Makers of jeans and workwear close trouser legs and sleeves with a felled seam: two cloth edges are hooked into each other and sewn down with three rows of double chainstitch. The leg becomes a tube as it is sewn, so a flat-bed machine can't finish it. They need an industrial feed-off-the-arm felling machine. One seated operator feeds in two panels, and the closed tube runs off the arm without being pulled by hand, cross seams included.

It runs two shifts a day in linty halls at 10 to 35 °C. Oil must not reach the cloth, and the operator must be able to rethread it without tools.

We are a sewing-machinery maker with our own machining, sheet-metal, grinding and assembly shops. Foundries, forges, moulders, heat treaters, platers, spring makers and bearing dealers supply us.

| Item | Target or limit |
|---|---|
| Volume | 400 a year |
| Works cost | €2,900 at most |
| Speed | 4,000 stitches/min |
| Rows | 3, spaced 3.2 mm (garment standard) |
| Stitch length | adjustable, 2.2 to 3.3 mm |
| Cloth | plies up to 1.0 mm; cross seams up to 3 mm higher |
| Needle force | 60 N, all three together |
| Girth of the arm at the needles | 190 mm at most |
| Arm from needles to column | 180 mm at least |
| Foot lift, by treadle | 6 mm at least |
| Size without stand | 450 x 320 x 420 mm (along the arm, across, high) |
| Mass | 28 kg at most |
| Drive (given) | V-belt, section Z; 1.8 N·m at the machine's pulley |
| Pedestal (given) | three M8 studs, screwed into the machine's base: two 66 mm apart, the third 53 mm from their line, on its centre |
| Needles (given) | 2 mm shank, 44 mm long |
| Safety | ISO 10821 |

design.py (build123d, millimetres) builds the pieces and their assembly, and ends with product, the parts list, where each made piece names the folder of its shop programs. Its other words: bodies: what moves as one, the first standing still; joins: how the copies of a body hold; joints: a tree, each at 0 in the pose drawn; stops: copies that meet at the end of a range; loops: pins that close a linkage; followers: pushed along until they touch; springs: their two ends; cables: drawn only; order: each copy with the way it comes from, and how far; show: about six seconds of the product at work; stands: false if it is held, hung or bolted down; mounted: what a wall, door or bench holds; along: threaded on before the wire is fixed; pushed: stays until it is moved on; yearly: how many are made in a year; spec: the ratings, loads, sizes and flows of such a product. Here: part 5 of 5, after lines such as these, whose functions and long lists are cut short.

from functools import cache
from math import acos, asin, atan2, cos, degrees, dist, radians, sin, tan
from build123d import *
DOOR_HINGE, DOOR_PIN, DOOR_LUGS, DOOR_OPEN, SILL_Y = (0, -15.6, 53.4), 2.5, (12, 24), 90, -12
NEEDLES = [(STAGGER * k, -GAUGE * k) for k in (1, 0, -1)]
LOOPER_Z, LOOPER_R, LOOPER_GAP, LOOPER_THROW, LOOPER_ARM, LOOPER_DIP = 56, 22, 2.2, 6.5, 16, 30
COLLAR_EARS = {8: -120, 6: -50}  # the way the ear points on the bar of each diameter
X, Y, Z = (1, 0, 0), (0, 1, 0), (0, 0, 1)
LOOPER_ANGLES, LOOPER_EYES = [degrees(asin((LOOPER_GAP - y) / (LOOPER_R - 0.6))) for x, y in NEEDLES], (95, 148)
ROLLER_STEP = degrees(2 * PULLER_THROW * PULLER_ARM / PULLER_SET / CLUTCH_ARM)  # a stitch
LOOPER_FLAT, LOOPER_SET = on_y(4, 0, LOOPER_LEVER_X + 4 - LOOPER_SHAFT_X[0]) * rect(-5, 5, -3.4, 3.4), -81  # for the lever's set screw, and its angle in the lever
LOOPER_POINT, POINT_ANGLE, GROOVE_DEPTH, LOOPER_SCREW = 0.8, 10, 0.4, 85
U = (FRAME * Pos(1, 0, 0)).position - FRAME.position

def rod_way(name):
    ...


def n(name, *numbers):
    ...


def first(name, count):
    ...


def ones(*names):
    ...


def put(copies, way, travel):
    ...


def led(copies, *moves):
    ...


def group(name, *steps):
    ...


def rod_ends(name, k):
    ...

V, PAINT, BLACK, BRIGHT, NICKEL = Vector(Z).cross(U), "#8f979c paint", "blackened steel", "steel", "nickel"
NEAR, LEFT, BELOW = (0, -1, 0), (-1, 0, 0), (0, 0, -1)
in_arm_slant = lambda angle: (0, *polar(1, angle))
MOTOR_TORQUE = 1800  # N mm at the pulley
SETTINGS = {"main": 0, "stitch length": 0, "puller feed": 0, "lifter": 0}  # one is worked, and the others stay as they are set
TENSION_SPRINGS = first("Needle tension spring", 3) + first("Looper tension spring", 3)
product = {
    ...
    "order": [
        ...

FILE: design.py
        # The feed drive rod is set and locked on the bench; the lift rod is screwed into its socket while the hub is open, and locked through the side window
        group("feed lever", "Feed lever-1", put(["Lever bush-2"], NEAR, 10), put(["Ball stud-2", "Ball socket-2"], Y, 15), put(["Feed drive rod-1"], rod_way("feed"), 20),
              put(["Lock nut-5"], rod_way("feed"), 100), put(["Lock nut-2"], rod_way("feed"), 20), put(["Strap-2"], rod_way("feed"), 20)),
        put(["@feed lever"], Z, 90),
        put(["Feed shaft-1"], NEAR, 90), put(n("Lever clip", 5, 6), Z, 60),
        led(["Feed rod-1"], (0, -12, 0), (0, 0, -18), (-62, 0, 0), (0, 0, 60)),
        led(["Stitch nut-1"], (0, 3, 0), (0, 0, 40)), put(["Stitch stud-1"], NEAR, 60),
        put(["Lift shaft-1"], NEAR, 70), put(n("Lever clip", 1, 2), Z, 60),

        group("lift rod", "Lift rod-1", *rod_ends("lift", 1), put(["Strap-1"], rod_way("lift"), 20), put(["Feed eccentric-1"], -U, 20)),
        led(["@lift rod"], rod_way("lift") * 10, (0, 2, 0), (0, 0, 100)),
        group("rocker", "Rocker-1", put(["Lever bush-3"], NEAR, 10)), put(["@rocker"], Z, 60), put(["Rocker shaft-1"], NEAR, 80), put(n("Lever clip", 3, 4), Z, 60),
        put(["Needle guard-1"], Z, 40), put(["Needle guard screw-1"], Z, 40),
        group("feed bar", "Feed bar-1", put(["Dog pin-1", "Link pin-2"], NEAR, 10)),
        put(["@feed bar"], Z, 60), put(["Rocker screw-1"], NEAR, 60), put(["Bar guide-1"], Z, 35),

        led(["Lift link-1"], (0, -8, 0), (0, 0, 50)), led(first("Link clip", 2), (14, 0, 0), (0, 0, 50)),
        group("crosshead", "Crosshead-1", put(["Avoid link-1"], Y, 10), put(["Pivot screw-4"], Y, 15)),
        led(["@crosshead"], (0, -12, 0), (0, 0, -4), (0, -50, 0)), put(["Pivot screw-3"], NEAR, 60),
        led(first("Collar", 2), (0, -14, 0), (0, 0, -8), (0, -40, 0)),
        led(["Looper lever-1"], (0, -6, 0), (-3, 0, -9.4), (0, -60, 0)),
        put(["Looper shaft-1"], X, 330),
        put(n("Set screw", 4, 5), NEAR, 10), led(["Set screw-3"], Vector(in_arm_slant(180 + LOOPER_SET + LOOPER_DIP)) * 5.6, (0, -8, -8), (0, -30, 0)),
        *[step for k, (x, y) in enumerate(NEEDLES, 1) for step in (
            group(f"looper {k}", f"Looper holder-{k}", put([f"Looper-{k}"], LEFT, 6), put([f"Looper screw-{k}"], LEFT, 6),
                  put([f"Small set screw-{k}"], in_arm_slant(LOOPER_SCREW + LOOPER_ANGLES[k - 1]), 6)),
            led([f"@looper {k}"], (-15 - x, 0, 0), (0, 0, 40)))],
        led(["Thread tube-1"], (10, 0, 0), (0, 0, 30)), put(["Tube ferrule-1"], NEAR, 15), led(["Tube mouth-1"], (-7, 0, 0), (0, 0, 30)),
        led(["Feed dog-1"], (0, -3.5, 0), (0, 0, 40)), put(["Dog screw-1"], NEAR, 50),
        put(["Looper door-1"], NEAR, 20), put(first("Door washer", 2), NEAR, 20), put(["Door pin-1"], LEFT, 80), put(["Door pin-2"], LEFT, 30), put(ones("Nose plug", "Small nose plug"), LEFT, 15),
        put(["Throat plate-1"], Z, 20), put(["Plate end screw-1", *first("Plate screw", 3)], Z, 15), put(["Chain cutter-1"], LEFT, 10), put(first("Cutter screw", 2), LEFT, 12),
        put(["Arm gasket-1"], Z, 40), put(["Arm cover-1"], Z, 40), put(first("Arm cover screw", 6), Z, 12),
        put(["Small plug-1"], NEAR, 12), put(["Small plug-2"], BELOW, 12), put(["Large plug-1"], NEAR, 12),
        put(["Gauge gasket-1"], X, 10), put(["Gauge cover-1"], X, 10), put(first("Gauge screw", 4), X, 12), put(["Oil window-3"], X, 8),
        put(["Arm eyelet-1"], NEAR, 10), put(["Arm eyelet screw-1"], NEAR, 10),

        group("frame", "Frame-1", put(["Main bush-1"], U, 70), put(["Main bearing-2"], -U, 70), put(["Main bearing-1"], -U, 20), put(first("Head dowel", 2), -V, 15)),
        led(["@frame"], (0, 0, 33), V * 3 - U * 2 + Vector(0, 0, 5), V * 9 + Vector(0, 0, 30), (0, 0, 40)), put(first("Arm bolt", 2), Z, 140),
        led(["Feed eccentric-2"], -U * 9.7, (0, 0, 70)), put(["Pump body-1"], Z, 70),
        # The looper rod is set and locked on the bench; its lower stud is screwed home by the hexagon, through the side window
        group("looper rod", "Looper rod-1", *rod_ends("looper", 3), put(["Ball stud-3", "Ball socket-3"], -rod_way("looper"), 20),
              put(["Ball stud-4", "Ball socket-4"], rod_way("looper"), 20), put(["Looper crank-1"], -U, 10)),
        led(["@looper rod"], (5.2, 0, 0), (0, 0, 11), (-3.5, 2, 2), (0, 0, 69), V * 2 + Vector(0, 0, 20), V * 6 - U * 2 + Vector(0, 0, 20), (0, 0, 80)),
        put(["Side gasket-1"], NEAR, 10), put(["Side cover-1"], NEAR, 10), put(first("Side screw", 6), NEAR, 12), put(["Large plug-2"], NEAR, 12),
        put(["Looper take-up-1"], Z, 70),
        led(["Needle lever-1"], V * 53, (0, 0, 80)), put(["Lever shaft-1"], -U, 60), put(["Set screw-2"], Z, 40),
        put(["Shaft cap-1"], U, 10), put(["Shaft cap-2"], -U, 10),
        group("needle rod", "Needle rod-1", put(["Needle bearing-1"], -U, 15), put(["Needle eccentric-1"], U, 30)),
        led(["@needle rod"], V * 1, (0, 0, 90)), put(["Needle rod screw-1"], -U, 40), put(["Large plug-3"], -U, 12), put(["Chamber screw-1"], U, 12),
        put(["Chamber screw-2", "Oil window-4"], V, 12),
        put(["Main shaft-1"], -U, 360),
        put(["Main set screw-2", *first("Eccentric set screw", 2), "Set screw-1", "Short set screw-1"], Z, 45),
        put(["Pump screw-1"], V, 20), put(["Pump plunger-1"], Z, 45), put(["Pump spring-1"], Z, 40), put(["Pump plug-1"], Z, 30), put(["Oil tube-1"], Z, 30),
        put(["Cast-off plate-1"], Z, 45), put(first("Cast-off screw", 2) + first("Cast-off eyelet", 2) + ["Cast-off finger-1"], Z, 45), put(["Retainer-1"], Z, 45),
        put(first("Cast-off eyelet screw", 3), Z, 45),
        put(["End gasket-1"], U, 10), put(["End cover-1"], U, 10), put(first("End screw", 4), U, 12),

        group("foot", "Presser foot-1", put(["Presser fork-1"], Z, 20), put(first("Wave washer", 2), X, 10), put(["Foot screw-1"], NEAR, 10), put(["Foot screw-2"], Y, 10)),
        put(["@foot"], Z, 30),
        group("needles", "Needle holder-1", put(first("Needle", 3), BELOW, 12), put(first("Needle screw", 3), NEAR, 6)),
        put(["@needles"], Z, 65),
        led(["Baffle-1"], -V * 7, V * -40 + Vector(0, 0, -11)),
        group("head", "Head-1", put(ones("Bar bush", "Short bar bush", "Roller bush"), BELOW, 25), put(n("Bar bush", 2, 3) + ["Roller bush-2"], Z, 25), put(["Lifter stop-1"], -U, 12)),
        put(["@head"], -V, 60), put(first("Head bolt", 3), -V, 80),
        put(["Lever eyelet-1"], U, 40), put(first("Lever eyelet screw", 2), U, 30),
        put(["Bar clamp-1"], -V, 40), put(["Needle bar-1"], Z, 150), put(["Short set screw-2"], U, 20),
        put(["Needle link-1"], U, 30), put(n("Pivot screw", 1, 2), U, 30),
        group("roller guide", "Roller guide-1", put(["Presser spring-1"], BELOW, 10)), put(["@roller guide"], -V, 40), put(["Controller arm-1"], -V, 30),
        group("roller frame", "Roller frame-1", put(["Cheek bush-1"], NEAR, 8), put(["Roller clutch-1"], Y, 20)),
        put(["@roller frame"], LEFT, 30), put(["Roller bar-1"], Z, 170), put(["Roller frame screw-1"], LEFT, 15), put(["Guide pin-1"], -U, 30),
        put(["Presser bar-1"], Z, 150), put(["Small clip-2"], -V, 20), put(["Small set screw-4"], NEAR, 8), put(n("Small set screw", 5, 6), -V, 8),
        put(ones("Stop collar", "Roller collar"), Z, 35), *[put([f"Collar screw-{k}"], U * cos(radians(a)) + V * sin(radians(a)), 10) for k, a in enumerate(COLLAR_EARS.values(), 1)],
        put(["Lifter-1"], -U, 60), put(["Large pivot screw-3"], -U, 15),
        put(["Tension support-1"], V, 20), put(first("Support screw", 2), V, 20), put(["Release bearing-1"], V, 30), put(["Bearing screw-1"], Z, 12),
        put(["Release shaft-1"], -U, 270), put(n("Lever clip", 7, 8), V, 30), put(["Spring pin-1"], -U, 15), put(["Lifter spring-1"], -U, 20),
        group("release arm", "Release arm-1", put(["Release link-1"], U, 10), put(["Large pivot screw-5"], U, 15)),
        put(["@release arm"], -U, 20), put(["Large pivot screw-4"], -U, 15), put(["Set screw-8"], Z, 10),
        put(["Puller eccentric-1"], -U, 70), put(["Set screw-7"], Z, 12),
        # The roller's drive is set and locked on the bench
        group("puller", "Puller rod-1", put(["Lock nut-9"], -rod_way("puller"), 20), put(["Lock nut-10"], rod_way("puller"), 20),
              put(["Ball stud-5", "Ball socket-5"], -rod_way("puller"), 20), put(["Ball stud-6", "Ball socket-6"], rod_way("puller"), 20),
              put(["Clutch lever-1"], NEAR, 10), put(["Roller clutch-2"], NEAR, 20), put(["Puller crank-1"], U, 10), put(["Crank bush-1", "Stitch nut-2"], U, 15),
              put(["Puller link-1"], -U, 20), put(["Puller bearing-1"], -U, 15), put(["Stitch stud-2"], -U, 15)),
        led(["@puller"], (-20, 9.2, 0), -U * 50), put(["Crank screw-1"], -U, 25),
        put(["Roller-1"], LEFT, 30), put(["Roller shaft-1"], NEAR, 55), put(["Set screw-6"], LEFT, 10), put(["Small clip-3"], Z, 12),
        put(["Handwheel-1"], -U, 60), put(["Main set screw-1"], Z, 12),
        group("head cover", "Head cover-1", put(["Controller lever-1"], U, 10), put(["Controller link-1"], U, 10), put(first("Large pivot screw", 2), U, 15), put(n("Lock nut", 7, 8), -U, 8)),
        put(["Left cover-1"], -V, 20), led(["@head cover"], U * 4, (0, 0, -6), U * 40), put(n("Head cover screw", 1, 2) + first("Access screw", 2), -V, 12), put(n("Head cover screw", 3, 4), U, 12),
        put(["Guard-1"], -V, 10), put(first("Guard screw", 2), -V, 10), put(["Needle take-up-1"], U, 10), put(["Short screw-2"], U, 10),
        put(["Link screw-1"], U, 15), put(["Controller eyelet-1"], U, 8), put(["Short screw-1"], U, 8),

        put(ones("Rear gasket", "Front gasket"), Z, 20), put(ones("Rear cover", "Front cover"), Z, 20),
        put(first("Top screw", 12) + first("Priming plug", 2) + first("Oil cap", 2) + first("Oil window", 2) + ones("Regulating screw", "Rear rest"), Z, 15),
        group("plunger", "Plunger bush-1", put(["Plunger spring-1"], Z, 25), put(["Plunger-1"], Z, 45), put(["Small clip-1"], -U, 15)),
        put(["@plunger"], Z, 45),
        put(["Fixed leaf-1", "Moving leaf-1"], Z, 15), put(n("Hinge screw", 1, 2), Z, 12), put(["Middle cover-1"], Z, 15), put(first("Middle cover screw", 2), Z, 12),
        put(["Lower leaf spring-1"], Z, 50), put(["Upper leaf spring-1"], Z, 50), put(ones("Spring plate", "Front rest"), Z, 20), put(["Regulating nut-1"], Z, 15),
        put(first("Tension eyelet", 6) + first("Release pin", 7), Z, 25),
        put(first("Tension post", 6), Z, 12), *[led(first(disc, 6), (0, 0, 31), -V * 30) for disc in ("Lower disc", "Tension disc")], put(TENSION_SPRINGS, Z, 35), put(first("Tension nut", 6), Z, 15),
        put(["Thread guide-1"], Z, 20), put(first("Guide screw", 2), Z, 12), put(first("Thread eye", 12), Z, 6),
        put(["Upper eyelet-1"], -V, 6), put(["Lower eyelet-1"], U, 40), put(first("Eyelet screw", 2), -V, 10),
        put(["Guide wire-1"], -V, 10), put(["Thread shield-1"], -V, 30), put(first("Shield screw", 2), -V, 12),
        group("folder", "Folder base-1", put(["Lower scroll-1"], Z, 30), put(["Upper scroll-1"], NEAR, 40), put(["Scroll spring-1"], X, 40)),
        put(["@folder"], X, 40), put(first("Folder screw", 2), Z, 10),
    ],
    "spec": {
        "grams": 22000,
        "rpm": 4500,  # stitches a minute
        "work": [{"drive": "main", "by": "motor", "out": out, "travel": travel, "newtons": force, "rated": MOTOR_TORQUE}
                 for out, travel, force in (("needle bar", 31, 60), ("clutch lever", round(ROLLER_STEP), 300))],
        "loads": [{"joint": "lifter", "newtons": 250}],
    },
    "show": [
        {"move": {**SETTINGS, "door": DOOR_OPEN}, "seconds": 0.6},
        {"move": {**SETTINGS, "door": 0}, "seconds": 0.6},
        {"move": {**SETTINGS, "main": 90, "roller": ROLLER_STEP / 2}, "seconds": 0.25, "steady": True},
        *[{"move": {**SETTINGS, "main": 90 + 180 * k, "roller": ROLLER_STEP * (k // 2 + 0.5)}, "seconds": 0.5, "steady": True} for k in range(1, 7)],
        {"move": {**SETTINGS, "main": 1260, "roller": ROLLER_STEP * 3.5}, "seconds": 0.25, "steady": True},
        *[{"move": {**SETTINGS, "main": 1260, "lifter": lift, "roller": ROLLER_STEP * 3.5 + 43}, "seconds": 0.6} for lift in (17, 0)],
    ],
}
